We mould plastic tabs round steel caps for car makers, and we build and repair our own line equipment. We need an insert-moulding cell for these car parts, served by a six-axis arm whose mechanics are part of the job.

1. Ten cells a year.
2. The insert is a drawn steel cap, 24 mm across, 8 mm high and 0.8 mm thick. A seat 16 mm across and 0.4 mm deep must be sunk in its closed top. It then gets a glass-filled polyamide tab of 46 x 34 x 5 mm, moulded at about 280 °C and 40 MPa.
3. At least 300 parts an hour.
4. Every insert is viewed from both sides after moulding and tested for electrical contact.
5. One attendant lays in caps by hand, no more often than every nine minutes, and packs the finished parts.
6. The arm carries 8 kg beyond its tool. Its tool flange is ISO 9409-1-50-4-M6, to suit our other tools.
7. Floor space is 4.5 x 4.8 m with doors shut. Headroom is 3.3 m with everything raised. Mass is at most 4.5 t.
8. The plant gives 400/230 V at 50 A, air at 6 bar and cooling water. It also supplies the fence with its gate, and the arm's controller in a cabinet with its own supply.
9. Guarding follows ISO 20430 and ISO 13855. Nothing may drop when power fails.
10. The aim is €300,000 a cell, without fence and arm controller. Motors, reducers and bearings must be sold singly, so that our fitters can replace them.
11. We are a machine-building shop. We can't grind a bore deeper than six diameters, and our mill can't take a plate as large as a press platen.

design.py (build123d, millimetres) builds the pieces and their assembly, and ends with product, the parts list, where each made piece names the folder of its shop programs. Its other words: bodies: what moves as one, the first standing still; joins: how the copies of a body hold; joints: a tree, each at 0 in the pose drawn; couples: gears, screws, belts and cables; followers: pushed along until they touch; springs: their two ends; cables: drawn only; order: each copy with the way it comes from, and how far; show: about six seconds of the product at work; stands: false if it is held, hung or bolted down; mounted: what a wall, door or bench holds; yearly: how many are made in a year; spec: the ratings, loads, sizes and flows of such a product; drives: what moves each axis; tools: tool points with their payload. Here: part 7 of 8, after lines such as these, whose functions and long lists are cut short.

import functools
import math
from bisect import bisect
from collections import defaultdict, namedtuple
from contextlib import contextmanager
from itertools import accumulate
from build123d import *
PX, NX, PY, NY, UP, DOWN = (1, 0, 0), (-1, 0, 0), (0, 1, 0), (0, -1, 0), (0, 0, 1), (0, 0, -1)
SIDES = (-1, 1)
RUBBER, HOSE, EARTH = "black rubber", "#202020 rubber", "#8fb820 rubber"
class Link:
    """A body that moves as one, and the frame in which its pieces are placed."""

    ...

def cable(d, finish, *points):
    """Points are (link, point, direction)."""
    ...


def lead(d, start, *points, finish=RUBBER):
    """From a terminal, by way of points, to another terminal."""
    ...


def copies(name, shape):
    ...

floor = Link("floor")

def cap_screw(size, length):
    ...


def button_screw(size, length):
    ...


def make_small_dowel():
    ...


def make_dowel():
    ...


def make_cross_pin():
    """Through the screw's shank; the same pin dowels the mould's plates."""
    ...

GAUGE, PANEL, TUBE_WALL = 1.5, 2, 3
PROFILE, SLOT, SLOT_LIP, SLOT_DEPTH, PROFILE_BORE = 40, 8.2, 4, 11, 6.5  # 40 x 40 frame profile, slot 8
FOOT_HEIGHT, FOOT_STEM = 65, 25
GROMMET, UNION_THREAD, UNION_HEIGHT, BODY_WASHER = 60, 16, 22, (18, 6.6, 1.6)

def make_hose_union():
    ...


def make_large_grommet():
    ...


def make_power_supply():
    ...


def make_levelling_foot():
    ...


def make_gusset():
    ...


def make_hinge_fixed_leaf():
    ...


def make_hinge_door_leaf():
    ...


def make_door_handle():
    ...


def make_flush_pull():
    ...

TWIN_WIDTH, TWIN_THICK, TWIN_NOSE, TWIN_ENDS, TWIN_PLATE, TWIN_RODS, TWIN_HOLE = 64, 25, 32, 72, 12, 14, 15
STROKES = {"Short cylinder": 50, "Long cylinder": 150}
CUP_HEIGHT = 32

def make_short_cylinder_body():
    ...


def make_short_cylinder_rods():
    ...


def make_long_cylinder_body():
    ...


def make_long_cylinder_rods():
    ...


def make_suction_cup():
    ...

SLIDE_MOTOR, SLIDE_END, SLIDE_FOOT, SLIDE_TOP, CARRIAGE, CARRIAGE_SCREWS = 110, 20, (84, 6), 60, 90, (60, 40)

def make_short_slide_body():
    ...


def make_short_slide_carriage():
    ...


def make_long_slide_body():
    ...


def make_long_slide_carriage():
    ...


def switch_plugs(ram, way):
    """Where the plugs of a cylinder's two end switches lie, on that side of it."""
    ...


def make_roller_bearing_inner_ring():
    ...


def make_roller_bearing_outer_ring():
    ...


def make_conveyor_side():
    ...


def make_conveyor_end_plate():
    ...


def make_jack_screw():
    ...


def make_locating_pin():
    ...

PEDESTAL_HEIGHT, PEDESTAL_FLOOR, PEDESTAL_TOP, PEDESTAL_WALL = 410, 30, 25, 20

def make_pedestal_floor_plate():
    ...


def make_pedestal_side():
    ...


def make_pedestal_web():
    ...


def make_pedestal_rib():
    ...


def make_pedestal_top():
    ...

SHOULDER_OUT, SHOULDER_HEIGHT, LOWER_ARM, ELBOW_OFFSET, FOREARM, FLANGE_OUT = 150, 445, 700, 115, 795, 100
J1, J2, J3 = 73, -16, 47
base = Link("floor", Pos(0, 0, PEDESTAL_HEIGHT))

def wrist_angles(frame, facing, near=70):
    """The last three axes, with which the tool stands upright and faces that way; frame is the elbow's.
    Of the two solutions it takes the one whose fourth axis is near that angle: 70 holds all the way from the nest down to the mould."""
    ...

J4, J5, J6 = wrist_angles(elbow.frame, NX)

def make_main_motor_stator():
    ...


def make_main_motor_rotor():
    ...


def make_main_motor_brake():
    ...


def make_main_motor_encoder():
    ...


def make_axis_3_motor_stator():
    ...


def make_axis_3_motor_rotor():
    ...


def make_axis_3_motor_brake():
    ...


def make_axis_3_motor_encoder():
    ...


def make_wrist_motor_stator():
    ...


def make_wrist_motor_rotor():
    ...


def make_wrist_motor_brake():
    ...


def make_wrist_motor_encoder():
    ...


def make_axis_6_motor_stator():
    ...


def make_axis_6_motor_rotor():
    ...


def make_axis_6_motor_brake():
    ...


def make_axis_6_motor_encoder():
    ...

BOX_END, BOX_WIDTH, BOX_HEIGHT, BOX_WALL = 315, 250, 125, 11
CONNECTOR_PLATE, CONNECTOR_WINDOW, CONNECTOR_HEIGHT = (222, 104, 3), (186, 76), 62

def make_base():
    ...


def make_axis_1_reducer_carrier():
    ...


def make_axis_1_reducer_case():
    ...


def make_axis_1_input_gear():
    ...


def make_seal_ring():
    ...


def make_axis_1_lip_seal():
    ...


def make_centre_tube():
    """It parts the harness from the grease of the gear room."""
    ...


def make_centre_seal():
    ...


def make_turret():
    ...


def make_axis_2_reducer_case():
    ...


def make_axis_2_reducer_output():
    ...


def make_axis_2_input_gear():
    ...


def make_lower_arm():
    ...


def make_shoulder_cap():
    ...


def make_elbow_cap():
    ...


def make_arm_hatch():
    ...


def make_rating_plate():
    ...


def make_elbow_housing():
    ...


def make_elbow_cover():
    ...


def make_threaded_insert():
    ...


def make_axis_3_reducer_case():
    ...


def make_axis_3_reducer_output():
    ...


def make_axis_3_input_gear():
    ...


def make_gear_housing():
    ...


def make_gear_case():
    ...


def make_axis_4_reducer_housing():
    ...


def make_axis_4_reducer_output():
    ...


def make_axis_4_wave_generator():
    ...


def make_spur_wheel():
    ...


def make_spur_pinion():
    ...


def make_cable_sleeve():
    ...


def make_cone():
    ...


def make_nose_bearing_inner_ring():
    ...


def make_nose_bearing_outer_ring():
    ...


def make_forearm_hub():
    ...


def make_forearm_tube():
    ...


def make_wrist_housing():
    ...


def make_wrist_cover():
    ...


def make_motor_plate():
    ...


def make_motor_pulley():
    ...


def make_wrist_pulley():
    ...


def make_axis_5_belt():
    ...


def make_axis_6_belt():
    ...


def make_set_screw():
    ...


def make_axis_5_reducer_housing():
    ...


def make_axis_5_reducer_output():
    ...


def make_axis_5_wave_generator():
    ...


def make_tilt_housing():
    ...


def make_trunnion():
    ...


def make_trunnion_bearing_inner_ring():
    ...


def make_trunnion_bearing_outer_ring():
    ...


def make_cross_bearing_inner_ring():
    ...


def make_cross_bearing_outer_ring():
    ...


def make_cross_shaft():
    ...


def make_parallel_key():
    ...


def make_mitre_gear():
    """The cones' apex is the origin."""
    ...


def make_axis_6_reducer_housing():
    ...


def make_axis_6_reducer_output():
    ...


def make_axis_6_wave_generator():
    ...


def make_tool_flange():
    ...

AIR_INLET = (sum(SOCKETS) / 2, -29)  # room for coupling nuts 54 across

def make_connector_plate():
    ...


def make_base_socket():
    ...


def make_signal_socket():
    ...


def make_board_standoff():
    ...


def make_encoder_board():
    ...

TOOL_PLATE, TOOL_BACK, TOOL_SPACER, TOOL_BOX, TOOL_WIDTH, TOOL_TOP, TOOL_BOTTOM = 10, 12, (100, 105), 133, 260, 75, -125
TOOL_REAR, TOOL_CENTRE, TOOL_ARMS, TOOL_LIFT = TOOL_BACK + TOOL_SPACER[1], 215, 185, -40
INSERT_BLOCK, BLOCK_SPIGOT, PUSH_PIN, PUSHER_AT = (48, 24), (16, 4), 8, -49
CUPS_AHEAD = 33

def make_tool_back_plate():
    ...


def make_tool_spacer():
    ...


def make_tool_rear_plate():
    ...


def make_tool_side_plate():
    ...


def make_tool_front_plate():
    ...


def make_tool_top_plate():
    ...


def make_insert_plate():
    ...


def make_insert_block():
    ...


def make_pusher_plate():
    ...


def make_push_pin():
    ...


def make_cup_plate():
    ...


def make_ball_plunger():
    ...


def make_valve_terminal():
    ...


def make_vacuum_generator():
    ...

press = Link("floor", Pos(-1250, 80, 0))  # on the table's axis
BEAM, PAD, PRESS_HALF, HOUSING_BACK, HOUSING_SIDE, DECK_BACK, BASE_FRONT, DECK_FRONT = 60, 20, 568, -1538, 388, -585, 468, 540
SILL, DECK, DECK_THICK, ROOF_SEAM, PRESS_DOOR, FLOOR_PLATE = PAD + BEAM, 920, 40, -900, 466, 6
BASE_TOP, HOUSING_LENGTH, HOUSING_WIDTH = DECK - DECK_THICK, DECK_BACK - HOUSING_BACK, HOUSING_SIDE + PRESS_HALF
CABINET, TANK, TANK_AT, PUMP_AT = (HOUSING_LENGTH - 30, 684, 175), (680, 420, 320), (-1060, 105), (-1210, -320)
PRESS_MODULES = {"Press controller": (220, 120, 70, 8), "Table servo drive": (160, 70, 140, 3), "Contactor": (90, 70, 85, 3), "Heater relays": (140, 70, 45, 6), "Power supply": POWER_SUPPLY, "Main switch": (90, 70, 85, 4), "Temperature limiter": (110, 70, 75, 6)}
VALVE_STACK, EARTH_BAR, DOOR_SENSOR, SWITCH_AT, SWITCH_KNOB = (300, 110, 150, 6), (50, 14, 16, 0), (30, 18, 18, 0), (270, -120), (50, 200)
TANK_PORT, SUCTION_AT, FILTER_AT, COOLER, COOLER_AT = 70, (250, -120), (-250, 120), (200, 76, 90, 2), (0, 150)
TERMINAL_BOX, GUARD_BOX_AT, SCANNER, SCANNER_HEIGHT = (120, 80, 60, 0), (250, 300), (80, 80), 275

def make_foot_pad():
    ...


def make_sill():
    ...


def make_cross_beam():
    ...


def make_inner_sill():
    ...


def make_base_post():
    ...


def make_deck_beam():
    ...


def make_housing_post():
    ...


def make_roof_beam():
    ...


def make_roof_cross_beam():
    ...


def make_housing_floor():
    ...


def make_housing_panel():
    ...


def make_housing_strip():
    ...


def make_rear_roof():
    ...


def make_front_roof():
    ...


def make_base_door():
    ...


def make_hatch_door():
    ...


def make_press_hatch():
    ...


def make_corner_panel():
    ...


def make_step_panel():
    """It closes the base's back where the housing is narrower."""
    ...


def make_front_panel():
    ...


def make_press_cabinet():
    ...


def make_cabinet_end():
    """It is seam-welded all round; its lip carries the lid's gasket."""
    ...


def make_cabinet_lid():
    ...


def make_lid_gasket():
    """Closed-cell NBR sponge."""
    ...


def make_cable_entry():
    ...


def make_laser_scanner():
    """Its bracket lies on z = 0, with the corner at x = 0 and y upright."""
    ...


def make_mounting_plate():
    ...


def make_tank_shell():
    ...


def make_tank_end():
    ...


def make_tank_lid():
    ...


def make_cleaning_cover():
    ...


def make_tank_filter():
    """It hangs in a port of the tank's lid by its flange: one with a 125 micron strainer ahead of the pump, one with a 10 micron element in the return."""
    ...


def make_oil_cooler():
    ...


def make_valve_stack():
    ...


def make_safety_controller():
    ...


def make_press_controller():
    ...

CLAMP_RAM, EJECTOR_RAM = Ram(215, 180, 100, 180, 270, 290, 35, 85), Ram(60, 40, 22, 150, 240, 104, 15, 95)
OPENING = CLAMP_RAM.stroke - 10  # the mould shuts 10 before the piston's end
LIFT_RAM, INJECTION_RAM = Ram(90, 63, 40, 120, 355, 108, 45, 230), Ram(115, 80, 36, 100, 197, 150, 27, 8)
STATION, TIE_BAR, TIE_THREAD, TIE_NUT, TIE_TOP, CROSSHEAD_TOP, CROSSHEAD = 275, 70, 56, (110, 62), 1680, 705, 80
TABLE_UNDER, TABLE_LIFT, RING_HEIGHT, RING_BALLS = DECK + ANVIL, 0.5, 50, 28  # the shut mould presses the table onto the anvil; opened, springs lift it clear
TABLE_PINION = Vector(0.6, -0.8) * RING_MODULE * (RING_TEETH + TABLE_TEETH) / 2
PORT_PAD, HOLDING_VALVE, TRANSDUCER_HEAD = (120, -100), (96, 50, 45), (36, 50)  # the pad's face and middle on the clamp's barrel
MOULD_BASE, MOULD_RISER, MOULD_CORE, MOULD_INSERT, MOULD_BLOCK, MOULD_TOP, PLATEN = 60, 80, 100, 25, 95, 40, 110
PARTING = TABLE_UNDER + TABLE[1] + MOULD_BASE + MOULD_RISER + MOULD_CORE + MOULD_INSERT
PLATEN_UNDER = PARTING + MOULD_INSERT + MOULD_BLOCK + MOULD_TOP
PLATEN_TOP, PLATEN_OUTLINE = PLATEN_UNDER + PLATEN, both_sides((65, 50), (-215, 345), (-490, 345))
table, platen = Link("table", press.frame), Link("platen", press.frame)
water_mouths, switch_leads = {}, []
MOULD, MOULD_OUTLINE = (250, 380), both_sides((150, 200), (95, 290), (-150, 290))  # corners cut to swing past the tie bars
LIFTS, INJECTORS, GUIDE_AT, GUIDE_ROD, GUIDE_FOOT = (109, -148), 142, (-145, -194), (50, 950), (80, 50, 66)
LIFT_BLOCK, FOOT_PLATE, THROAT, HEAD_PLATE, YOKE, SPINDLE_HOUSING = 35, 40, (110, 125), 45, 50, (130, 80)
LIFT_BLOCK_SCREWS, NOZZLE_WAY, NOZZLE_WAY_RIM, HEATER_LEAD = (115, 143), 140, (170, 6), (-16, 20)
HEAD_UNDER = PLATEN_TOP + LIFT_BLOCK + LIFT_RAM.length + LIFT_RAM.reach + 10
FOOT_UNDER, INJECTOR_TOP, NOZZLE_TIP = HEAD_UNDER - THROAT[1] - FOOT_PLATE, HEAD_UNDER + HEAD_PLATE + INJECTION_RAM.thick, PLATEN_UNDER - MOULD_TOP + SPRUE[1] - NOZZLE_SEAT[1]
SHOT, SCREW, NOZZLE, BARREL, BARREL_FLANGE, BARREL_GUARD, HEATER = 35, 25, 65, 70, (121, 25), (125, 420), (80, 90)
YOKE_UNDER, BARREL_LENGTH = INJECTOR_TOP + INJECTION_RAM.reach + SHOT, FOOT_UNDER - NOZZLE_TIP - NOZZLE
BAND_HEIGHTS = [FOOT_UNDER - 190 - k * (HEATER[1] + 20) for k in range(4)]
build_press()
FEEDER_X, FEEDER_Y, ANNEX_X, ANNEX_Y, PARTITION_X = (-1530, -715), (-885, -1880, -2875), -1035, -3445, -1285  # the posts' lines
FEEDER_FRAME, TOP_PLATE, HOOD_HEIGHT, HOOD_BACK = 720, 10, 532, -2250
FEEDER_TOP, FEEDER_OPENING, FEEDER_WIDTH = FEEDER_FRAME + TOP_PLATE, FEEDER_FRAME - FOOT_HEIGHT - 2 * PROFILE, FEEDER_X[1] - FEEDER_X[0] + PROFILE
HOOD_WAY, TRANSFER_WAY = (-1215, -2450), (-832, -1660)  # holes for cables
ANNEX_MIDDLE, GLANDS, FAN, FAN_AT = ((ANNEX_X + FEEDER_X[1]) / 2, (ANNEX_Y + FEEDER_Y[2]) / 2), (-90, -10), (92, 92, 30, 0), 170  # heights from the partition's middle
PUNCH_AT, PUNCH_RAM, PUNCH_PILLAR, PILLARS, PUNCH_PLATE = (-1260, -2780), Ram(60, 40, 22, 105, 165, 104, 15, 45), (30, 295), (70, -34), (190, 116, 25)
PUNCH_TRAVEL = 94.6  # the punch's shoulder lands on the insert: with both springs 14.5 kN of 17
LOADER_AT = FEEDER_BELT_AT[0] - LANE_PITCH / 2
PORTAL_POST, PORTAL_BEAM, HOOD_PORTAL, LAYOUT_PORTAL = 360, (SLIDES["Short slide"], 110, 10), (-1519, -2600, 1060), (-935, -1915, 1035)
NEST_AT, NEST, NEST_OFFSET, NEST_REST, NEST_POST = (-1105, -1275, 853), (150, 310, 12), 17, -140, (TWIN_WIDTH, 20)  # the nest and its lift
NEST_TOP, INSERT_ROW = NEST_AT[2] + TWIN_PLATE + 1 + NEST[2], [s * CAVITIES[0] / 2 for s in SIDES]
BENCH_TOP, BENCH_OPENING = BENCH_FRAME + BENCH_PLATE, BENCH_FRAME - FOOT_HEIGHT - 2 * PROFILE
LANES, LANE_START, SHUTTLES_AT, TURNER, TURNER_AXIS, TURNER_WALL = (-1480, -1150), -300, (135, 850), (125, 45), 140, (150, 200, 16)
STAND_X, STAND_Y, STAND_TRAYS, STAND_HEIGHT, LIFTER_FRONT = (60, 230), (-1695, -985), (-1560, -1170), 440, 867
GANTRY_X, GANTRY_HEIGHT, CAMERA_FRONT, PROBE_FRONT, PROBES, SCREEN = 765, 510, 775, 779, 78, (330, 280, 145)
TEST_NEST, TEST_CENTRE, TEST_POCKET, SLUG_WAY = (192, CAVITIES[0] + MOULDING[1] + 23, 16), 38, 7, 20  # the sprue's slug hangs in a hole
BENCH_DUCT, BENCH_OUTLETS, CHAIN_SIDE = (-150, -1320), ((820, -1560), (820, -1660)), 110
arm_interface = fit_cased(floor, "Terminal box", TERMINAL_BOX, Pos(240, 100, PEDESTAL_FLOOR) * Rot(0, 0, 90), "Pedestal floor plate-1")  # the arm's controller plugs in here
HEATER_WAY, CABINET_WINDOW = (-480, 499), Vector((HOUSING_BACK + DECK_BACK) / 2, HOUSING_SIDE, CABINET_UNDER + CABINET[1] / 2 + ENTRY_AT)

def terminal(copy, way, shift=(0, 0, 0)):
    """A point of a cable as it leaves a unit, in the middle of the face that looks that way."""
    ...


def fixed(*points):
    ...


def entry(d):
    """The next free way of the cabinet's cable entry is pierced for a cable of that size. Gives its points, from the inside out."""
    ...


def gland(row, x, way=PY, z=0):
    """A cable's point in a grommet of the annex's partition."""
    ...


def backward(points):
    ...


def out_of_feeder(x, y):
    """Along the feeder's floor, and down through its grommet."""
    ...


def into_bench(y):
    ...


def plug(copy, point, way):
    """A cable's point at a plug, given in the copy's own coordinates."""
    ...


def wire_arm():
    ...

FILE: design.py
def wire_press():
    valves = Vector(*TANK_AT, SILL + FLOOR_PLATE + TANK[2] + FLOOR_PLATE)
    carriage = Link("carriage", press.frame * Pos(-STATION, 0, 0))
    cable(25, HOSE, (press, (PUMP_AT[0] + 400, PUMP_AT[1], 226), PX), (press, (-690, -230, 380), (0, 0.5, 1)), (press, valves + (280, -90, 60), (-1, 0.6, 0)), (press, valves + (150, -30, 60), NX))
    for k in SIDES:
        start = (press, valves + (150, 12 * k + 15, 100), PX)
        lead(16, start, (press, (-740, 100 + 20 * k, 490), (1, -0.2, -0.4)), (press, (-655, 50 + 50 * k, 380), (0.3, -0.3, -1)), (press, (-575, 10 + 90 * k, 300), PX), (platen, (-470, 110 * k, 430), (0.5, 0, 1)), terminal("Holding valve-1", (0, k, 0), (22, 0, 0)), finish=HOSE)
        cable(12, HOSE, start, (press, (-500, 250 + 15 * k, 400), PX), (press, (STATION, 200, 620 + 60 * k), UP), (press, (STATION, EJECTOR_RAM.outside / 2, 760 + 70 * k), NY))
    supply, starter, controller, switch = "Power supply-1", "Contactor-1", "Press controller-1", "Main switch-1"
    pole = lambda way, x, y=0: terminal(switch, way, (x, y - (SWITCH_KNOB[1] - PRESS_MODULES["Main switch"][2]) / 2, 0))
    gap = lambda x: (press, (-1244 + x, HOUSING_SIDE + 45, 580), UP)
    mains = [(press, (-450, 430, 200), (0.3, 0.3, -1)), (press, (-400, 490, 10), PY), (press, (-400, PRESS_HALF, 10), PY)]
    cable(16, RUBBER, pole(UP, 30), gap(-8), *entry(16), (press, (-900, 295, 700), PX), (press, (-670, 285, 560), (0.5, 0, -1)), (press, (-540, 290, 400), (1, 0, -1)), *mains)
    to_feeder = fixed(((-1700, 200, 200), (0.3, -0.5, -1)), ((-1500, -350, 7), NY), ((-1400, -600, 7), (0.6, -1, 0)), ((-1000, -900, 7), (1, -0.8, 0)), ((-914, -995, FOOT_HEIGHT), UP), ((-930, -1200, 160), NY))
    lead(10, pole(UP, 30, 25), gap(10), *entry(10), (press, (-900, 275, 700), PX), (press, (-670, 265, 570), (0.5, 0, -1)), *to_feeder, (floor, (-850, -2600, 520), NY), terminal("Isolator-1", NX, (0, 7, 0)))
    lead(10, terminal("Isolator-1", NX, (0, -7, 0)), (floor, (-890, -2770, 430), (-0.3, -0.3, -1)), gland(0, -38, NY), terminal("Power supply-2", UP, (-30, 0, 0)))
    lead(12, terminal(starter, UP), terminal("Contactor-2", DOWN))
    cable(12, RUBBER, terminal("Contactor-2", UP, (20, 20, 0)), *entry(12), (press, (-1150, -150, 650), (0, -1, -0.4)), (press, (PUMP_AT[0] + 45, PUMP_AT[1], SILL + FLOOR_PLATE + 315), DOWN))
    cable(10, RUBBER, terminal("Table servo drive-1", UP), *entry(10), (press, (-620, 200, 740), PX), (press, (-480, -420, 300), PX), (press, TABLE_PINION + (0, 0, BASE_TOP - 300), UP))
    lead(8, terminal(controller, UP), *entry(8), terminal("Valve stack-1", UP))
    for d, x, copy, way, shift in ((12, -30, starter, DOWN, 0), (8, -10, "Table servo drive-1", DOWN, 0), (6, 10, supply, UP, -50)):
        lead(d, pole(UP, x, -20), terminal(copy, way, (shift, 0, 0)))
    contactor, limiter = "Contactor-3", "Temperature limiter-1"
    lead(8, pole(DOWN, 30), terminal(contactor, NX, (14, 0, 0)))
    lead(8, terminal(contactor, PX, (-14, 0, 15)), (press, (-980, HOUSING_SIDE + 35, 250), (1, 0, 1)), terminal("Heater relays-1", NX, (14, 0, 0)))
    lead(4, terminal(limiter, NX, (14, 0, -15)), terminal(contactor, PX, (-14, 0, -15)))  # the coil
    lead(6, terminal(limiter, UP), terminal("Heater relays-1", DOWN))  # the second thermocouples, from the heater cable's end
    lead(4, terminal("Safety controller-1", DOWN, (25, 0, 0)), (press, (-720, HOUSING_SIDE + 42, 260), DOWN), terminal(limiter, PX, (-14, 0, 0)))
    lead(6, pole(DOWN, 0), terminal("Earth bar-1", UP), finish=EARTH)
    for n, s in enumerate(SIDES):
        at = Vector(-22.5 + 70 * s, s * HEATER_WAY[1], DECK)
        press.drill("Deck-1", at, DOWN, 10, DECK_THICK + 0.5)
        lead(4, terminal(f"Door sensor-{2 * n + 2}", UP), terminal(f"Door sensor-{2 * n + 1}", UP))
        under = [(press, at, DOWN), (press, at - (0, 0, 60), DOWN), (press, (-330, s * 390, 790), NX), (press, (-490, s * 390, 790), NX), (press, (-550, s * 310, 790), (0, -s, 0)), (press, (-700, 250, 790), NX), *backward(entry(4))]
        lead(4, terminal(f"Door sensor-{2 * n + 1}", (0, -s, 0)), *under, (press, (-900, HOUSING_SIDE + 120, 680 + 5 * s), (1, 0, -1)), terminal("Safety controller-1", PY, (30 + 5 * s, 0, 20)))
    lead(6, terminal(supply, UP, (50, 0, 0)), terminal(controller, DOWN, (-50, 0, 0)))
    lead(6, terminal(controller, DOWN), terminal("Heater relays-1", UP))
    for n, (switch_, mould) in enumerate(switch_leads, 1):
        lead(4, terminal(switch_, mould.way(PX)), (mould, (MOULD[0] / 2 + 35, 0, MOULD_BASE + 25), NY), terminal(f"Junction box-{n}", mould.way(PY), (0, 0, -70)))
    press.drill("Deck-1", (*HEATER_WAY, DECK), DOWN, 14, DECK_THICK + 0.5)
    rising = [(press, (-800, 290, 745), PX), (press, (-600, 290, 760), PX), (press, (*HEATER_WAY, BASE_TOP), UP), (press, (*HEATER_WAY, DECK), UP), (platen, (-500, 380, PLATEN_UNDER), (0, -0.5, 1)), (platen, (-500, 250, PLATEN_TOP - 10), NY), (platen, (-470, HEATER_LEAD[0], PLATEN_TOP + HEATER_LEAD[1]), PX)]
    lead(8, terminal("Heater relays-1", UP, (-55, 0, 0)), (press, (-997, HOUSING_SIDE + 30, 560), UP), *entry(8), *rising, terminal("Band heater-4", NX, (0, HEATER_LEAD[0], 30)))
    down_bore = [(carriage, (-56, 0, BAND_HEIGHTS[-1] - 10), DOWN), (carriage, (-40, 0, NOZZLE_TIP + 45), PX), (carriage, (-31, 0, NOZZLE_TIP + 34), DOWN)]
    lead(3, terminal("Band heater-4", NX, (0, 0, -25)), *down_bore, terminal("Nozzle heater-1", NX, (0, 0, -6)))
    bore = PLATEN_UNDER - MOULD_TOP / 2
    cable(5, RUBBER, rising[-2], (platen, (-510, 60, bore + 10), (0, -1, -0.5)), (platen, (-STATION - 155, 0, bore), PX), (platen, (-STATION - 34, 0, bore), PX), (platen, (-STATION - 22, 0, bore - 8), DOWN))
    for n in (1, 2, 3):
        lead(4, terminal(f"Band heater-{n}", NX, (0, 0, -30)), (carriage, (-50, 0, BAND_HEIGHTS[n - 1] - 10), DOWN), terminal(f"Band heater-{n + 1}", NX, (0, 0, 30)))


def wire_positions():
    def to_controller(k, start, *points):
        along = [(press, (-700, 120 + 10 * k, 790), NX), (press, (-900, 200 + 10 * k, 770), (-1, 0.7, -0.2))]
        lead(5, start, *points, *along, *backward(entry(5)), terminal("Press controller-1", UP, (-90 + 12 * k, 0, 0)))

    def both_ends(copy, ram, way):
        """A Y lead joins a cylinder's two switches; gives the first one's plug."""
        first, second = (plug(copy, point, way) for point in switch_plugs(ram, way))
        lead(4, first, second)
        return first

    to_controller(0, plug("Clamp barrel-1", (0, 0, -CLAMP_RAM.length - TRANSDUCER_HEAD[1]), DOWN), (press, (-400, -60, 200), NX), (press, (-540, -140, 450), UP), (press, (-600, -20, 760), (-0.5, 1, 0.3)))
    to_controller(1, both_ends("Ejector barrel-1", EJECTOR_RAM, NX), (press, (150, 150, 790), PY), (press, (-150, 365, 785), NX), (press, (-500, 365, 785), NX), (press, (-560, 260, 785), NY))
    at = Vector(HEATER_WAY[0] + 30, HEATER_WAY[1], DECK)
    press.drill("Deck-1", at, DOWN, 14, DECK_THICK + 0.5)
    down = lambda s: [(platen, (-400 + 8 * s, 400, PLATEN_TOP + 60), (-0.3, 0.5, -1)), *[(press, at + (3 * s, 0, z), DOWN) for z in (80, -60)], (press, (-520, 400, 780 + 4 * s), (-0.5, -1, 0)), (press, (-570, 280, 780 + 4 * s), (-0.5, -1, 0))]
    to_controller(2, both_ends("Lift barrel-1", LIFT_RAM, PY), *down(-1))
    carriage, foot, _ = start = terminal("Stroke sensor-1", DOWN)
    to_controller(3, start, (carriage, foot + (-30, 110, -150), (-0.5, 1, -0.7)), *down(1))
    over = fixed(((-1150, -2740, 1190), (0, 1, 1)), ((-1170, -2570, 1215), PY), ((-1200, -2490, 1000), DOWN), ((HOOD_WAY[0] + 16, HOOD_WAY[1] + 10, FEEDER_TOP), DOWN))
    lead(5, both_ends("Punch barrel-1", PUNCH_RAM, PX), *over, gland(1, -12, NY, 9), terminal("Cell controller-1", UP, (60, 0, 0)))


def pipe_press():
    """Oil: strainer to pump, valve stack back through cooler and filter, and a pair of hoses from the stack to the lift, injection and punch cylinders and the screw's motor."""
    stack, lid = "Valve stack-1", SILL + FLOOR_PLATE + TANK[2] + FLOOR_PLATE
    stand, carriage, ram = (Link(body, press.frame * Pos(-STATION, 0, 0)) for body in ("platen", "carriage", "injection"))
    port = lambda link, at, d, z, angle: (link, Vector(*at, z) + polar(d / 2, angle), polar(-1, angle))
    cable(32, HOSE, terminal("Tank filter-1", UP), (press, (-830, -170, 590), NY), (press, (PUMP_AT[0] + 350, PUMP_AT[1], 288), DOWN))
    lead(25, terminal(stack, PY, (130, 0, -30)), (press, (TANK_AT[0] + 190, TANK_AT[1] + 115, lid + 45), PY), terminal("Oil cooler-1", PX, (-14, 0, 0)), finish=HOSE)
    lead(25, terminal("Oil cooler-1", NX, (14, 0, 0)), (press, Vector(*TANK_AT, lid + 45) + FILTER_AT + (36, 0), Vector(PX)), finish=HOSE)
    first, second = Vector(LIFTS) * -1, Vector(LIFTS)
    lifts, injectors, motor = (PLATEN_TOP + 150, PLATEN_TOP + 330), (FOOT_UNDER + 62, HEAD_UNDER - 20), [YOKE_UNDER + YOKE + SPINDLE_HOUSING[1] + z for z in (64, 84)]
    ends = [port(stand, (first.X, first.Y), LIFT_RAM.outside, z, 30) for z in lifts] + [port(carriage, (0, INJECTORS), INJECTION_RAM.outside, z, 45) for z in injectors] + [port(ram, (0, 0), 88, z, 50) for z in motor]
    for k, (link, point, way) in enumerate(ends):
        at = Vector(-160 + 20 * k, HEATER_WAY[1], DECK)
        press.drill("Deck-1", at, DOWN, 14, DECK_THICK + 0.5)
        rising = [(press, (-650, 150 + 14 * k, 690 + 14 * k), PX), (press, (-545, 340, 690 + 14 * k), PY), (press, (-420, 420, 690 + 14 * k), PX), (press, at - (0, 0, 70), UP), (press, at + (0, 0, 400), UP), (link, (100 + 14 * k, 285 - 4 * k, PLATEN_TOP + 90), UP), (link, (90 + 14 * k, 270 - 6 * k, point.Z - 50), UP)]
        cable(12, HOSE, terminal(stack, UP, (50 * (k // 2) + 20, 25 * SIDES[k % 2], 0)), *rising, (link, point, way))
    for link, a, b, d, heights, angle in ((stand, first, second, LIFT_RAM.outside, lifts, 255), (carriage, Vector(0, INJECTORS), Vector(0, -INJECTORS), INJECTION_RAM.outside, injectors, 205)):
        for z in heights:
            _, start, inward = port(link, (a.X, a.Y), d, z, angle)
            cable(12, HOSE, (link, start, -Vector(inward)), (link, (-82, -20, z), NY), port(link, (b.X, b.Y), d, z, 150))
    for k, z in enumerate((30, 135)):
        x = -900 + 14 * SIDES[k]
        along = fixed(((-1720, 120 + 20 * k, 330), (0.5, -0.3, -1)), ((-1560 + 30 * k, -380, 6), NY), ((-1400, -680 - 25 * k, 6), (0.6, -1, 0)), ((-1000, -980 - 25 * k, 6), PX), ((x, -1014, FOOT_HEIGHT), UP), ((x - 80, -1300, 250), NY), ((-1080, -2200, 300 + 15 * k), NY))
        end = Vector(*PUNCH_AT, FEEDER_TOP + 2 * PUNCH_PLATE[2] + PUNCH_PILLAR[1] + z)
        feed = [terminal(stack, UP, (-100, 25 * SIDES[k], 0)), (press, (-700, 60 + 20 * k, 620), PX), *along, (floor, (HOOD_WAY[0] - 8 + 14 * k, HOOD_WAY[1] - 14, FEEDER_TOP), UP)]
        over = fixed(((-1250 - 20 * k, -2520, 1100), UP), ((PUNCH_AT[0], -2640, 1170 + 45 * k), NY), (end + (0, PUNCH_RAM.outside / 2, 0), NY))
        if k:  # the oil that drives the punch down passes the seat valves
            lead(10, *feed, (floor, (-1195, -2490, FEEDER_TOP + 60), NY), terminal("Holding valve-2", PX, (0, 0, -20)), finish=HOSE)
            feed = [terminal("Holding valve-2", NY, (0, 0, -20)), (floor, (-1290, -2570, FEEDER_TOP + 110), UP)]
        cable(10, HOSE, *feed, *over)


def pipe_water():
    for k, (s, manifold) in enumerate(zip(SIDES, ("Flow manifold-1", "Return manifold-1"))):
        shop = [(press, (-330 + 16 * s, PRESS_HALF, 8), NY), (press, (-330 + 16 * s, 480, 8), NY)]
        lead(12, *shop, (press, (-480, 220 + 16 * s, 480), (-1, 0, 1)), (press, (-900, 235 + 10 * s, 600), NX), terminal("Oil cooler-1", UP, (50 * s, 0, 0)), finish=HOSE)
        at = Vector(-200 + 20 * k, -HEATER_WAY[1], DECK)
        press.drill("Deck-1", at, DOWN, 14, DECK_THICK + 0.5)
        rising = [(press, (-120 + 20 * k, 200, 150), NY), (press, (-160 + 20 * k, -400, 400), (0, -0.5, 1)), (press, at - (0, 0, 110), UP), (press, at + (0, 0, 150), UP), (press, at + (0, 0, 560), UP), (press, at + (30, 50, 610), PY)]
        lead(12, *shop, *rising, (platen, (-150 + 20 * k, -410, 1400), DOWN), terminal(manifold, NY, (-80 + 45 * k, 0, 0)), finish=HOSE)
        lead(10, water_mouths["upper mould"][k], terminal(manifold, PY, (-20 + 28 * k, 0, 0)), finish=HOSE)
        link, point, way = water_mouths["throat"][k]
        lead(8, (link, point, way), (link, point + (-34, 26 * s, 4), NX), terminal("Water block-4", UP, (0, 25 * s - 5, 0)), finish=HOSE)
        lead(8, terminal("Water block-4", DOWN, (0, -25 * s, 0)), (platen, (-470, -30 - 60 * k, 1800), (-0.3, -0.4, -1)), terminal(f"Water block-{k + 2}", UP), finish=HOSE)
        round_corner = [(platen, (-512, -290, 1415 + 14 * k), NY), (platen, (-440, -385, 1370 + 14 * k), (1, -0.3, -0.4))]
        lead(8, terminal(f"Water block-{k + 2}", DOWN), *round_corner, terminal(manifold, NY, (-30 + 45 * k, 0, 0)), finish=HOSE)
        turn = [(platen if n < 2 else table, (*polar(72 + 14 * k, -90 + 90 * n), 1250 - 30 * n), polar(1, 90 * n)) for n in range(4)]
        lead(10, terminal(manifold, PY, (40, 0, 0)), *turn, terminal("Water block-1", UP, (8 * s, 0, 0)), finish=HOSE)


def wire_stop_circuit():
    station, controller = "Safety controller-1", "Safety controller-2"
    pin = lambda k, z=0: terminal(station, PY, (12 * k - 36, 0, z))
    front = lambda x, z: (press, (x, HOUSING_SIDE + 160, z), NX)
    for k, copy in enumerate(("Contactor-1", "Contactor-2", "Table servo drive-1")):  # coils with their mirror contacts; safe torque off
        _, (x, _, z), _ = end = terminal(copy, PY)
        lead(4, pin(k), front(-850, 445 + 6 * k), front(x - press.at(0, 0, 0)[0] + 40, z), end)
    lead(4, terminal(station, UP), terminal("Press controller-1", DOWN, (85, 0, 0)))  # the valves' 24 V
    lead(4, terminal(station, DOWN), (press, (-900, HOUSING_SIDE + 60, 375), NX), terminal("Power supply-1", UP, (65, 15, 0)))
    lead(4, terminal("Press controller-1", NX, (14, 20, 0)), terminal("Table servo drive-1", PX, (-14, -15, 0)))
    out = lambda d, z: [(press, (-920, HOUSING_SIDE + 110, 700 + z), (-1, 0, 0.6)), *entry(d)]
    lead(5, pin(3), *out(5, 9), (press, (-700, 180, 660), (1, -0.4, -0.4)), (press, (-600, 20, 420), PX), terminal("Holding valve-1", NX, (0, 0, 17)))
    at = Vector((DECK_FRONT + DECK_BACK) / 2, HEATER_WAY[1], DECK - DECK_THICK / 2)
    press.drill("Deck-1", (at.X, PRESS_HALF + PANEL, at.Z), NY, 10, PRESS_HALF + PANEL - at.Y)
    press.drill("Deck-1", (at.X, at.Y - 4, BASE_TOP), UP, 22, 26)
    under = [(press, (at.X, PRESS_HALF + PANEL, at.Z), NY), (press, at + (0, 10, 0), NY), (press, at - (0, 6, 20), DOWN), (press, (-330, 375, 800), NX), (press, (-490, 375, 800), NX), (press, (-545, 300, 800), NY), (press, (-700, 240, 800), NX)]
    lead(4, pin(4), *out(4, 10), *backward(under)[:-1], (press, under[0][1], Vector(NY)))
    for k, (start, end) in enumerate(((pin(5), controller), (terminal("Press controller-1", PY), "Cell controller-1"))):
        across = fixed(((-1700, 170 - 12 * k, 200), (0.3, -0.5, -1)), ((-1475 + 12 * k, -350, 7), NY), ((-1380 + 12 * k, -590, 7), (0.6, -1, 0)), ((-985 + 12 * k, -890, 7), (1, -0.8, 0)))
        inside = [(press, (-900, 255 - 10 * k, 700), PX), (press, (-670, 245 - 10 * k, 570), (0.5, 0, -1))]
        lead(7, start, *out(7, -10), *inside, *across, *backward(out_of_feeder(-8 + 9 * k, 19)), gland(0, -26 + 9 * k, NY), terminal(end, UP, (-20, 20, 0)))
        to_arm = fixed(((-760, -975 + 12 * k, 7), (1, 0.2, 0)), ((300, -380 + 12 * k, 7), (1, 0.6, 0)), ((400 - 12 * k, 0, 40), PY))
        lead(7, terminal(end, UP, (0, 20, 0)), gland(0, -8 + 9 * k), *out_of_feeder(11 + 8 * k, 17 - 8 * k), *to_arm, terminal(arm_interface, PX, (0, 20 - 40 * k, 0)))
    hood = lambda x: [gland(1, x), (floor, (HOOD_WAY[0] + x / 3, HOOD_WAY[1] + 14, FEEDER_TOP), UP)]
    lead(5, terminal(controller, UP, (-30, -20, 0)), *hood(-40), (floor, (-1300, -2410, FEEDER_TOP + 60), NX), (floor, (-1420, -2540, FEEDER_TOP + 30), (-0.4, -1, 0)), terminal("Door sensor-6", PX))
    over = fixed(((-1185, -2490, 1000), UP), ((-1150, -2570, 1200), NY), ((-1125, -2760, 1140), DOWN))
    lead(4, terminal(controller, UP, (-30, 0, 0)), gland(1, -30, PY, 9), (floor, (HOOD_WAY[0] + 8, HOOD_WAY[1] + 18, FEEDER_TOP), UP), *over, terminal("Door sensor-5", UP))
    lead(5, terminal(controller, UP, (-15, 0, 0)), gland(1, -21, PY, 9), (floor, (HOOD_WAY[0] - 19, HOOD_WAY[1] + 6, FEEDER_TOP), UP), (floor, (-1265, -2440, FEEDER_TOP + 45), NX), terminal("Holding valve-2", PY, (0, 0, -20)))
    for n in (1, 2, 3, 4):
        side = SIDES[n > 2]
        start = terminal(f"Light curtain-{n}", PX if n in (1, 4) else NX, (0, 0, -240))
        at = Vector(-400 if n in (1, 4) else 400, side * HEATER_WAY[1], DECK)
        press.drill("Deck-1", at, DOWN, 10, DECK_THICK + 0.5)
        under = [(press, at + (0, 0, 65), DOWN), (press, at - (0, 0, 60), DOWN), (press, (at.X - 60, side * 410, 760 + 5 * n), NX), (press, (-500, side * 400, 760 + 5 * n), NX), (press, (-555, side * 300, 760 + 5 * n), (0, -side, 0)), (press, (-700, 225, 760 + 5 * n), NX)]
        lead(4, start, *under, *backward(out(4, 15 + 5 * n)), pin(n, -20))
    box = "Terminal box-1"
    for n, s in enumerate(SIDES, 1):
        run = (press, (BASE_FRONT + 25, s * (PRESS_HALF - 90), SCANNER_HEIGHT), (0, -s, 0))
        lead(6, plug(f"Laser scanner-{n}", (0, -SCANNER[1] / 4, 30), NX), run, terminal(box, (0, s, 0), (0, -14 * s, 0)))
    lead(9, terminal(box, NX), (press, (-450, 240, 300), NX), (press, (-660, 215, 570), (-0.5, 0, 1)), (press, (-900, 225, 700), NX), *backward(out(9, -22)), pin(6))
    over_sill = fixed(((-1200, -2330, FEEDER_TOP + 280), (0.2, 1, 0.7)), ((-1000, -2205, FEEDER_TOP + 320), PX), ((-770, -2212, FEEDER_TOP + 305), PX))
    lead(5, terminal(controller, UP, (-15, -20, 0)), *hood(-33), *over_sill, terminal("Stop button-2", DOWN, (0, -10, 14)))
    lead(5, terminal(controller, UP, (15, -20, 0)), gland(1, -26), terminal("Feeder valves-1", UP, (105, 0, 0)))  # the dump valve
    lead(6, terminal(controller, UP, (15, 20, 0)), gland(0, 9), *out_of_feeder(20, -2), *into_bench(12), terminal("Terminal box-2", PY, (30, 0, 10)))


def pipe_air():
    valves = "Feeder valves-1"
    port = lambda x: terminal(valves, PY, (x, 0, 0))
    cable(10, HOSE, port(60), *out_of_feeder(-19, -7), *fixed(((-960, -800, 7), PY)))
    lead(8, port(80), *out_of_feeder(11, 5), *into_bench(-12), terminal("Feeder valves-2", NX, (14, 0, 0)), finish=HOSE)
    inlet = (base, (BOX_END + CONNECTOR_PLATE[2] + UNION_HEIGHT, AIR_INLET[0], CONNECTOR_HEIGHT + AIR_INLET[1]), Vector(PX))
    lead(6, port(100), *out_of_feeder(0, 11), *fixed(((-760, -990, 7), (1, 0.2, 0)), ((310, -395, 7), (1, 0.6, 0)), ((420, -20, 7), PY), ((420, 90, 250), UP)), inlet, finish=HOSE)


def wire_stations():
    rack = lambda x: terminal("Slide drives-1", UP, (x, 0, 0))
    cable(10, RUBBER, rack(0), gland(1, 4), (floor, (*HOOD_WAY, FEEDER_TOP), UP), (floor, (HOOD_PORTAL[0] + 20, HOOD_PORTAL[1] + 60, 900), UP), (floor, (HOOD_PORTAL[0] + 20, HOOD_PORTAL[1] - 26, HOOD_PORTAL[2] - 21), UP))
    cable(12, RUBBER, rack(25), gland(1, 17), (floor, (-832, -1880, 400), PY), (floor, (*TRANSFER_WAY, FEEDER_TOP), UP), (floor, (-860, -1770, 860), (-0.5, -0.5, 1)), (floor, (LAYOUT_PORTAL[0] - 26, LAYOUT_PORTAL[1] + 20, LAYOUT_PORTAL[2] - 21), UP))
    lead(14, rack(-25), gland(0, 21), *out_of_feeder(0, 0), *into_bench(0), terminal("Terminal box-2", PY, (0, 0, 15)))
    box = lambda x: terminal("Terminal box-2", UP, (x, 0, 0))
    for s, lane in zip(SIDES, LANES):
        cable(8, RUBBER, box(12 * s), (floor, (*BENCH_DUCT, BENCH_TOP), UP), (floor, (-200, lane - s * 110, BENCH_TOP + 40), (0, s, 0)), (floor, (LANE_START + 40, lane - s * 21, BENCH_TOP + 26), (0, s, 0)))
    cable(9, RUBBER, box(0), (floor, (*BENCH_DUCT, BENCH_TOP), UP))  # to the turners' chains
    for finish, start, x in ((RUBBER, box(40), -5), (HOSE, terminal("Feeder valves-2", UP, (60, 0, 0)), 5)):
        up_post = fixed(((GANTRY_X + 45 + x, STAND_Y[1] - 50, BENCH_TOP), UP), ((GANTRY_X + x, STAND_Y[1] - 26, BENCH_TOP + 200), UP), ((GANTRY_X, STAND_Y[1] - 26, BENCH_TOP + GANTRY_HEIGHT - 100), UP))
        cable(8, finish, start, (floor, (600, -1040 - x, 280), PX), *up_post)


def wire_feeder():
    supply, controller, valves = "Power supply-2", "Cell controller-1", "Feeder valves-1"
    for first, second in ((supply, "Slide drives-1"), ("Slide drives-1", "Safety controller-2"), ("Safety controller-2", controller)):
        lead(6, terminal(first, UP, (35, -20, 0)), terminal(second, UP, (35, 20, 0)))
    lead(4, terminal(supply, UP, (-30, 0, 0)), gland(0, 32), terminal("Earth bar-2", UP, (-32, 0, -10)), finish=EARTH)  # the supply cable's earth core, under the screw through the floor
    for x, copy, way, shift in ((29, "Long slide body-1", PX, (-21, 585, 0)), (39, "Short slide body-2", DOWN, (130, 0, 0))):
        lead(8, terminal("Slide drives-1", UP, (-50, 0, 0)), gland(1, x), *fixed(((-820, -1880, 450), PY), ((TRANSFER_WAY[0] - 4, TRANSFER_WAY[1] + 14, FEEDER_TOP), UP), ((-900, -1620, 775), NX)), terminal(copy, way, shift))
    lead(6, terminal(supply, UP, (60, 0, 0)), gland(0, 39), terminal(valves, UP, (80, 0, 0)))
    lead(3, terminal(supply, UP, (-65, 0, 0)), (floor, (ANNEX_MIDDLE[0] - 70, FEEDER_Y[2] - 40, 440), UP), terminal("Filter fan-1", DOWN))
    up = lambda x, y: [gland(1, x - 6), (floor, (HOOD_WAY[0] + x, HOOD_WAY[1] + y, FEEDER_TOP - 20), UP)]
    corner = (FEEDER_X[0] + 30, HOOD_BACK - 30)
    climbing = fixed(((-1320, -2400, FEEDER_TOP + 30), NX), ((*corner, FEEDER_TOP + 100), UP), ((*corner, FEEDER_TOP + HOOD_HEIGHT - 100), UP), ((-1410, -2485, FEEDER_TOP + HOOD_HEIGHT + 3), UP))
    cable(6, RUBBER, terminal(controller, UP, (-60, 0, 0)), *up(-12, 0), *climbing)
    cable(6, RUBBER, terminal(controller, UP, (-40, 0, 0)), *up(0, 12), *fixed(((-1100, -2440, FEEDER_TOP + 15), PX), ((-1015, HOOD_BACK, FEEDER_TOP + PROFILE + 6), PY), ((-990, -2100, FEEDER_TOP + 30), (0.5, 1, 0)), ((-961, -2035, 844), UP)))
    cable(6, HOSE, terminal(valves, UP), (floor, (HOOD_WAY[0] + 12, HOOD_WAY[1], FEEDER_TOP), UP), (floor, (-1190, -2540, 1100), UP), (floor, (-1000, -2640, 1140), (1, -0.5, 0)), (Link("loader"), terminal("Short cylinder body-2", UP)[1], DOWN))
    lead(6, terminal(valves, UP, (-30, 0, 0)), (floor, (-1120, -1880, 300), PY), terminal("Long cylinder body-3", DOWN), finish=HOSE)
    lead(4, terminal(valves, UP, (-60, 0, 0)), terminal("Long cylinder body-4", DOWN), finish=HOSE)
    rising = fixed(((-860, -1880, 380), PY), ((TRANSFER_WAY[0] - 13, TRANSFER_WAY[1] + 10, FEEDER_TOP), UP), ((-900, -1640, 1090), UP))
    for n in (3, 4):
        lead(4, terminal(valves, UP, (15 * n, 0, 0)), *rising, terminal(f"Short cylinder body-{n}", UP), finish=HOSE)


def wire_bench():
    lead(4, terminal("Earth bar-3", UP), terminal("Terminal box-2", UP, (-40, 0, 0)), finish=EARTH)
    for n, s in enumerate(SIDES, 1):
        duct = (floor, (*BENCH_DUCT, BENCH_TOP), DOWN), terminal("Feeder valves-2", UP, (-60 + 12 * s, 0, 0))
        lead(4, terminal(f"Long cylinder body-{n + 4}", UP, (0, -s * 20, 0)), (floor, (15, LANES[n - 1] - s * 65, 1090), DOWN), (floor, (15, BENCH_DUCT[1], 780), DOWN), *duct, finish=HOSE)
    top, behind, post = BENCH_TOP + GANTRY_HEIGHT, GANTRY_X + 30, STAND_Y[1] - 26
    along = lambda y: fixed(((behind, y, top - 12), (0, 0.5, -1)), ((behind - 4, post - 10, top - 50), (-0.3, 0.5, -1)), ((GANTRY_X, post, top - 100), DOWN))
    for d, copy in ((5, "Camera-1"), (5, "Camera-2"), *((4, f"Short cylinder body-{n}") for n in (5, 6, 7, 8))):
        _, (x, y, _), _ = start = terminal(copy, UP)
        over = top + (44 if abs(y - sum(STAND_Y) / 2) < 120 else 10)  # past the bar light
        cable(d, RUBBER, start, *fixed(((x, y, over - 16), UP), ((GANTRY_X + 10, y, over), PX)), *along(y + 10))
    cable(5, RUBBER, terminal("Bar light-1", PX), *along(sum(STAND_Y) / 2 + 30))
    under = lambda y: fixed(((880, y, 30), NX), ((820, y, FOOT_HEIGHT), UP), ((600, y, 220), NX)) + backward([terminal("Terminal box-2", PX, (-14, 0, 0))])
    cable(6, RUBBER, terminal("Stop button-3", DOWN), (floor, (990, -1480, 80), DOWN), *under(-1560))
    cable(6, RUBBER, *fixed(((792, -2120, 690), DOWN), ((792, -2120, 100), DOWN), ((820, -1850, 6), PY)), *under(-1660)[1:])


wire_arm()
wire_press()
wire_positions()
pipe_press()
pipe_water()
pipe_air()
wire_stop_circuit()
wire_stations()
wire_feeder()
wire_bench()


# ================================================================ One cycle of the cell

OVER_GUARDS, OVER_MOULD, DESCENT = 1850, 40, (260, 180)  # the flange's height; gaps under the insert blocks
BENCH_LOADING = LANE_START + SLIDE_MOTOR + SLIDE_END + CARRIAGE / 2 + 10  # short of the slide's end


def reach(x, y, z, facing, **wrist):
    """How far each axis moves from the pose as drawn, to bring the flange to that point."""
    centre = Vector(x, y, z) - Vector(facing) * FLANGE_OUT
    out, high = math.hypot(centre.X, centre.Y) - SHOULDER_OUT, centre.Z - PEDESTAL_HEIGHT - SHOULDER_HEIGHT
    span, upper = math.hypot(out, high), math.hypot(FOREARM, ELBOW_OFFSET)
    second = math.atan2(out, high) - math.acos((LOWER_ARM ** 2 + span ** 2 - upper ** 2) / (2 * LOWER_ARM * span))
    pitch = math.atan2(LOWER_ARM * math.cos(second) - high, out - LOWER_ARM * math.sin(second)) + math.atan2(ELBOW_OFFSET, FOREARM)
    angles = [math.degrees(angle) for angle in (math.atan2(-centre.Y, -centre.X), second, pitch - second)]
    angles += wrist_angles(Rot(0, 0, 180 + angles[0]) * Rot(0, math.degrees(pitch), 0), facing, **wrist)
    return {f"J{n}": round(angle - drawn, 3) for n, (angle, drawn) in enumerate(zip(angles, (J1, J2, J3, J4, J5, J6)), 1)}

def insert_blocks_at(x, y, z):
    return reach(x + TOOL_CENTRE, y, z + TOOL_PLATE + INSERT_BLOCK[1] - TOOL_BOTTOM, NX)


def at_nest(gap):
    return insert_blocks_at(*NEST_AT[:2], NEST_TOP + STROKES["Long cylinder"] + gap)


def at_mould(gap):
    return insert_blocks_at(*press.at(STATION, 0, PARTING + TABLE_LIFT + gap))


def left_cups_at(x, y, z, facing, **wrist):
    """Pushed right out, with the middle of their pattern on that point."""
    ahead, under = TOOL_BACK + TWIN_THICK / 2 + CUPS_AHEAD, STROKES["Long cylinder"] - TOOL_LIFT + TWIN_PLATE + 9 + CUP_HEIGHT
    return reach(*(Vector(x, y, z + under) - Vector(facing) * ahead - Vector(UP).cross(Vector(facing)) * TOOL_ARMS), facing, **wrist)


def at_test_nest(gap):
    return left_cups_at(BENCH_LOADING + TEST_CENTRE, LANES[1], BENCH_TOP + SLIDE_TOP + TURNER_AXIS + 30 + TEST_NEST[2] + gap, NY, near=0)


def straight(at, *gaps):
    """Short steps, which keep the tool upright and its pins in their holes."""
    return [(0.1, at(gap)) for gap in gaps]


raised, over_mould = reach(*polar(850, 180 + J1), OVER_GUARDS, (*polar(1, 180 + J1), 0)), at_mould(OVER_GUARDS - PARTING - 160)
cycle = [
    (0.6, {**at_nest(160), "layout": -270, "feeder conveyor": 360, "left cups": -40, "right cups": -40}),
    (0.2, {**at_nest(40), "nest lift": STROKES["Long cylinder"], "punch": PUNCH_TRAVEL}),
    *straight(at_nest, 20, 2, 20),
    (0.2, {**at_nest(80), "nest lift": STROKES["Long cylinder"] / 2}),
    (0.5, {**raised, "nest lift": 0, "clamp": OPENING, "table lift": TABLE_LIFT, "punch": 0}),
    (0.6, {**over_mould, "feed shuttle": -610, "punch shutter": -STROKES["Long cylinder"], "bench shuttle 1": 250, "screw": 720, "injection": 35}),
    *straight(at_mould, *DESCENT),
    (0.2, {**at_mould(110), "layout": -150, "bench shuttle 2": -400, "loader": PUNCH_AT[0] - LOADER_AT}),
    (0.4, {**left_cups_at(*press.at(STATION, 0, PARTING + 16), NX), "left cups": 110, "ejector": 125, "loader lift": 44}),
    (0.1, left_cups_at(*press.at(STATION + 3, 0, PARTING + 16), NX)),  # off the sprue puller's hook
    (0.4, {**at_mould(110), "left cups": -40, "ejector": 0, "bench shuttle 2": BENCH_LOADING - SHUTTLES_AT[1], "loader lift": 0}),
    *straight(at_mould, OVER_MOULD, 20, 11, 2),
    (0.2, {"insert pusher": STROKES["Short cylinder"] - 1.6}),  # it stalls on the inserts, home on their core pins
    *straight(at_mould, 11, 20),
    (0.1, {**at_mould(OVER_MOULD), "insert pusher": 0}),
    *straight(at_mould, 110, *DESCENT[::-1]),
    (0.2, {**over_mould, "layout": 0, "shuttle": -150, "loader": 0}),
    (0.7, {**raised, "table": 90, "turner 1": 180, "punch shutter": 0}),
    (0.7, {**at_test_nest(350), "table": 180, "outfeed conveyor": 720}),
    (0.5, {**at_test_nest(2), "left cups": 110, "clamp": 0, "table lift": 0}),
    (0.4, {"left cups": -40, "injection": -SHOT}),
]


# ================================================================ The whole cell

if __name__ == "__main__":
    assembly = Compound(children=[
        *copies("Small dowel", make_small_dowel()),  # Small dowel
        *copies("Dowel", make_dowel()),  # Dowel
        *copies("Cross pin", make_cross_pin()),  # Cross pin
        *copies("Hose union", make_hose_union()),  # Hose union
        *copies("Large grommet", make_large_grommet()),  # Large grommet
        *copies("Power supply", make_power_supply()),  # Power supply
        *copies("Levelling foot", make_levelling_foot()),  # Levelling foot
        *copies("Gusset", make_gusset()),  # Gusset
        *copies("Hinge fixed leaf", make_hinge_fixed_leaf()),  # Hinge fixed leaf
        *copies("Hinge door leaf", make_hinge_door_leaf()),  # Hinge door leaf
        *copies("Door handle", make_door_handle()),  # Door handle
        *copies("Flush pull", make_flush_pull()),  # Flush pull
        *copies("Short cylinder body", make_short_cylinder_body()),  # Short cylinder body
        *copies("Short cylinder rods", make_short_cylinder_rods()),  # Short cylinder rods
        *copies("Long cylinder body", make_long_cylinder_body()),  # Long cylinder body
        *copies("Long cylinder rods", make_long_cylinder_rods()),  # Long cylinder rods
        *copies("Suction cup", make_suction_cup()),  # Suction cup
        *copies("Short slide body", make_short_slide_body()),  # Short slide body
        *copies("Short slide carriage", make_short_slide_carriage()),  # Short slide carriage
        *copies("Long slide body", make_long_slide_body()),  # Long slide body
        *copies("Long slide carriage", make_long_slide_carriage()),  # Long slide carriage
        *copies("Roller bearing inner ring", make_roller_bearing_inner_ring()),  # Roller bearing inner ring
        *copies("Roller bearing outer ring", make_roller_bearing_outer_ring()),  # Roller bearing outer ring
        *copies("Conveyor side", make_conveyor_side()),  # Conveyor side
        *copies("Conveyor end plate", make_conveyor_end_plate()),  # Conveyor end plate
        *copies("Jack screw", make_jack_screw()),  # Jack screw
        *copies("Locating pin", make_locating_pin()),  # Locating pin
        *copies("Pedestal floor plate", make_pedestal_floor_plate()),  # Pedestal floor plate
        *copies("Pedestal side", make_pedestal_side()),  # Pedestal side
        *copies("Pedestal web", make_pedestal_web()),  # Pedestal web
        *copies("Pedestal rib", make_pedestal_rib()),  # Pedestal rib
        *copies("Pedestal top", make_pedestal_top()),  # Pedestal top
        *copies("Main motor stator", make_main_motor_stator()),  # Main motor stator
        *copies("Main motor rotor", make_main_motor_rotor()),  # Main motor rotor
        *copies("Main motor brake", make_main_motor_brake()),  # Main motor brake
        *copies("Main motor encoder", make_main_motor_encoder()),  # Main motor encoder
        *copies("Axis 3 motor stator", make_axis_3_motor_stator()),  # Axis 3 motor stator
        *copies("Axis 3 motor rotor", make_axis_3_motor_rotor()),  # Axis 3 motor rotor
        *copies("Axis 3 motor brake", make_axis_3_motor_brake()),  # Axis 3 motor brake
        *copies("Axis 3 motor encoder", make_axis_3_motor_encoder()),  # Axis 3 motor encoder
        *copies("Wrist motor stator", make_wrist_motor_stator()),  # Wrist motor stator
        *copies("Wrist motor rotor", make_wrist_motor_rotor()),  # Wrist motor rotor
        *copies("Wrist motor brake", make_wrist_motor_brake()),  # Wrist motor brake
        *copies("Wrist motor encoder", make_wrist_motor_encoder()),  # Wrist motor encoder
        *copies("Axis 6 motor stator", make_axis_6_motor_stator()),  # Axis 6 motor stator
        *copies("Axis 6 motor rotor", make_axis_6_motor_rotor()),  # Axis 6 motor rotor
        *copies("Axis 6 motor brake", make_axis_6_motor_brake()),  # Axis 6 motor brake
        *copies("Axis 6 motor encoder", make_axis_6_motor_encoder()),  # Axis 6 motor encoder
        *copies("Base", make_base()),  # Base
        *copies("Axis 1 reducer carrier", make_axis_1_reducer_carrier()),  # Axis 1 reducer carrier
        *copies("Axis 1 reducer case", make_axis_1_reducer_case()),  # Axis 1 reducer case
        *copies("Axis 1 input gear", make_axis_1_input_gear()),  # Axis 1 input gear
        *copies("Seal ring", make_seal_ring()),  # Seal ring
        *copies("Axis 1 lip seal", make_axis_1_lip_seal()),  # Axis 1 lip seal
        *copies("Centre tube", make_centre_tube()),  # Centre tube
        *copies("Centre seal", make_centre_seal()),  # Centre seal
        *copies("Turret", make_turret()),  # Turret
        *copies("Axis 2 reducer case", make_axis_2_reducer_case()),  # Axis 2 reducer case
        *copies("Axis 2 reducer output", make_axis_2_reducer_output()),  # Axis 2 reducer output
        *copies("Axis 2 input gear", make_axis_2_input_gear()),  # Axis 2 input gear
        *copies("Lower arm", make_lower_arm()),  # Lower arm
        *copies("Shoulder cap", make_shoulder_cap()),  # Shoulder cap
        *copies("Elbow cap", make_elbow_cap()),  # Elbow cap
        *copies("Arm hatch", make_arm_hatch()),  # Arm hatch
        *copies("Rating plate", make_rating_plate()),  # Rating plate
        *copies("Elbow housing", make_elbow_housing()),  # Elbow housing
        *copies("Elbow cover", make_elbow_cover()),  # Elbow cover
        *copies("Threaded insert", make_threaded_insert()),  # Threaded insert
        *copies("Axis 3 reducer case", make_axis_3_reducer_case()),  # Axis 3 reducer case
        *copies("Axis 3 reducer output", make_axis_3_reducer_output()),  # Axis 3 reducer output
        *copies("Axis 3 input gear", make_axis_3_input_gear()),  # Axis 3 input gear
        *copies("Gear housing", make_gear_housing()),  # Gear housing
        *copies("Gear case", make_gear_case()),  # Gear case
        *copies("Axis 4 reducer housing", make_axis_4_reducer_housing()),  # Axis 4 reducer housing
        *copies("Axis 4 reducer output", make_axis_4_reducer_output()),  # Axis 4 reducer output
        *copies("Axis 4 wave generator", make_axis_4_wave_generator()),  # Axis 4 wave generator
        *copies("Spur wheel", make_spur_wheel()),  # Spur wheel
        *copies("Spur pinion", make_spur_pinion()),  # Spur pinion
        *copies("Cable sleeve", make_cable_sleeve()),  # Cable sleeve
        *copies("Cone", make_cone()),  # Cone
        *copies("Nose bearing inner ring", make_nose_bearing_inner_ring()),  # Nose bearing inner ring
        *copies("Nose bearing outer ring", make_nose_bearing_outer_ring()),  # Nose bearing outer ring
        *copies("Forearm hub", make_forearm_hub()),  # Forearm hub
        *copies("Forearm tube", make_forearm_tube()),  # Forearm tube
        *copies("Wrist housing", make_wrist_housing()),  # Wrist housing
        *copies("Wrist cover", make_wrist_cover()),  # Wrist cover
        *copies("Motor plate", make_motor_plate()),  # Motor plate
        *copies("Motor pulley", make_motor_pulley()),  # Motor pulley
        *copies("Wrist pulley", make_wrist_pulley()),  # Wrist pulley
        *copies("Axis 5 belt", make_axis_5_belt()),  # Axis 5 belt
        *copies("Axis 6 belt", make_axis_6_belt()),  # Axis 6 belt
        *copies("Set screw", make_set_screw()),  # Set screw
        *copies("Axis 5 reducer housing", make_axis_5_reducer_housing()),  # Axis 5 reducer housing
        *copies("Axis 5 reducer output", make_axis_5_reducer_output()),  # Axis 5 reducer output
        *copies("Axis 5 wave generator", make_axis_5_wave_generator()),  # Axis 5 wave generator
        *copies("Tilt housing", make_tilt_housing()),  # Tilt housing
        *copies("Trunnion", make_trunnion()),  # Trunnion
        *copies("Trunnion bearing inner ring", make_trunnion_bearing_inner_ring()),  # Trunnion bearing inner ring
        *copies("Trunnion bearing outer ring", make_trunnion_bearing_outer_ring()),  # Trunnion bearing outer ring
        *copies("Cross bearing inner ring", make_cross_bearing_inner_ring()),  # Cross bearing inner ring
        *copies("Cross bearing outer ring", make_cross_bearing_outer_ring()),  # Cross bearing outer ring
        *copies("Cross shaft", make_cross_shaft()),  # Cross shaft
        *copies("Parallel key", make_parallel_key()),  # Parallel key
        *copies("Mitre gear", make_mitre_gear()),  # Mitre gear
        *copies("Axis 6 reducer housing", make_axis_6_reducer_housing()),  # Axis 6 reducer housing
        *copies("Axis 6 reducer output", make_axis_6_reducer_output()),  # Axis 6 reducer output
        *copies("Axis 6 wave generator", make_axis_6_wave_generator()),  # Axis 6 wave generator
        *copies("Tool flange", make_tool_flange()),  # Tool flange
        *copies("Connector plate", make_connector_plate()),  # Connector plate
        *copies("Base socket", make_base_socket()),  # Base socket
        *copies("Signal socket", make_signal_socket()),  # Signal socket
        *copies("Board standoff", make_board_standoff()),  # Board standoff
        *copies("Encoder board", make_encoder_board()),  # Encoder board
        *copies("Cap screw M5x20", cap_screw(5, 20)),  # Cap screw M5x20
        *copies("Cap screw M10x45", cap_screw(10, 45)),  # Cap screw M10x45
        *copies("Cap screw M12x40", cap_screw(12, 40)),  # Cap screw M12x40
        *copies("Cap screw M16x50", cap_screw(16, 50)),  # Cap screw M16x50
        *copies("Button screw M3x6", button_screw(3, 6)),  # Button screw M3x6
        *copies("Cap screw M5x12", cap_screw(5, 12)),  # Cap screw M5x12
        *copies("Cap screw M8x30", cap_screw(8, 30)),  # Cap screw M8x30
        *copies("Button screw M4x10", button_screw(4, 10)),  # Button screw M4x10
        *copies("Cap screw M4x16", cap_screw(4, 16)),  # Cap screw M4x16
        *copies("Cap screw M5x45", cap_screw(5, 45)),  # Cap screw M5x45
        *copies("Cap screw M3x12", cap_screw(3, 12)),  # Cap screw M3x12
        *copies("Cap screw M8x50", cap_screw(8, 50)),  # Cap screw M8x50
        *copies("Cap screw M5x25", cap_screw(5, 25)),  # Cap screw M5x25
        *copies("Cap screw M5x16", cap_screw(5, 16)),  # Cap screw M5x16
        *copies("Cap screw M3x25", cap_screw(3, 25)),  # Cap screw M3x25
        *copies("Cap screw M4x12", cap_screw(4, 12)),  # Cap screw M4x12
        *copies("Tool back plate", make_tool_back_plate()),  # Tool back plate
        *copies("Tool spacer", make_tool_spacer()),  # Tool spacer
        *copies("Tool rear plate", make_tool_rear_plate()),  # Tool rear plate
        *copies("Tool side plate", make_tool_side_plate()),  # Tool side plate
        *copies("Tool front plate", make_tool_front_plate()),  # Tool front plate
        *copies("Tool top plate", make_tool_top_plate()),  # Tool top plate
        *copies("Insert plate", make_insert_plate()),  # Insert plate
        *copies("Insert block", make_insert_block()),  # Insert block
        *copies("Pusher plate", make_pusher_plate()),  # Pusher plate
        *copies("Push pin", make_push_pin()),  # Push pin
        *copies("Cup plate", make_cup_plate()),  # Cup plate
        *copies("Ball plunger", make_ball_plunger()),  # Ball plunger
        *copies("Valve terminal", make_valve_terminal()),  # Valve terminal
        *copies("Vacuum generator", make_vacuum_generator()),  # Vacuum generator
        *copies("Cap screw M6x30", cap_screw(6, 30)),  # Cap screw M6x30
        *copies("Cap screw M5x35", cap_screw(5, 35)),  # Cap screw M5x35
        *copies("Cap screw M6x20", cap_screw(6, 20)),  # Cap screw M6x20
        *copies("Foot pad", make_foot_pad()),  # Foot pad
        *copies("Sill", make_sill()),  # Sill
        *copies("Cross beam", make_cross_beam()),  # Cross beam
        *copies("Inner sill", make_inner_sill()),  # Inner sill
        *copies("Base post", make_base_post()),  # Base post
        *copies("Deck beam", make_deck_beam()),  # Deck beam
        *copies("Housing post", make_housing_post()),  # Housing post
        *copies("Roof beam", make_roof_beam()),  # Roof beam
        *copies("Roof cross beam", make_roof_cross_beam()),  # Roof cross beam
        *copies("Housing floor", make_housing_floor()),  # Housing floor
        *copies("Housing panel", make_housing_panel()),  # Housing panel
        *copies("Housing strip", make_housing_strip()),  # Housing strip
        *copies("Rear roof", make_rear_roof()),  # Rear roof
        *copies("Front roof", make_front_roof()),  # Front roof
        *copies("Base door", make_base_door()),  # Base door
        *copies("Hatch door", make_hatch_door()),  # Hatch door
        *copies("Press hatch", make_press_hatch()),  # Press hatch
        *copies("Corner panel", make_corner_panel()),  # Corner panel
        *copies("Step panel", make_step_panel()),  # Step panel
        *copies("Front panel", make_front_panel()),  # Front panel
        *copies("Press cabinet", make_press_cabinet()),  # Press cabinet
        *copies("Cabinet end", make_cabinet_end()),  # Cabinet end
        *copies("Cabinet lid", make_cabinet_lid()),  # Cabinet lid
        *copies("Lid gasket", make_lid_gasket()),  # Lid gasket
        *copies("Cable entry", make_cable_entry()),  # Cable entry
        *copies("Laser scanner", make_laser_scanner()),  # Laser scanner
        *copies("Mounting plate", make_mounting_plate()),  # Mounting plate
        *copies("Tank shell", make_tank_shell()),  # Tank shell
        *copies("Tank end", make_tank_end()),  # Tank end
        *copies("Tank lid", make_tank_lid()),  # Tank lid
        *copies("Cleaning cover", make_cleaning_cover()),  # Cleaning cover
        *copies("Tank filter", make_tank_filter()),  # Tank filter
        *copies("Oil cooler", make_oil_cooler()),  # Oil cooler
        *copies("Valve stack", make_valve_stack()),  # Valve stack
        *copies("Safety controller", make_safety_controller()),  # Safety controller
        *copies("Press controller", make_press_controller()),  # Press controller
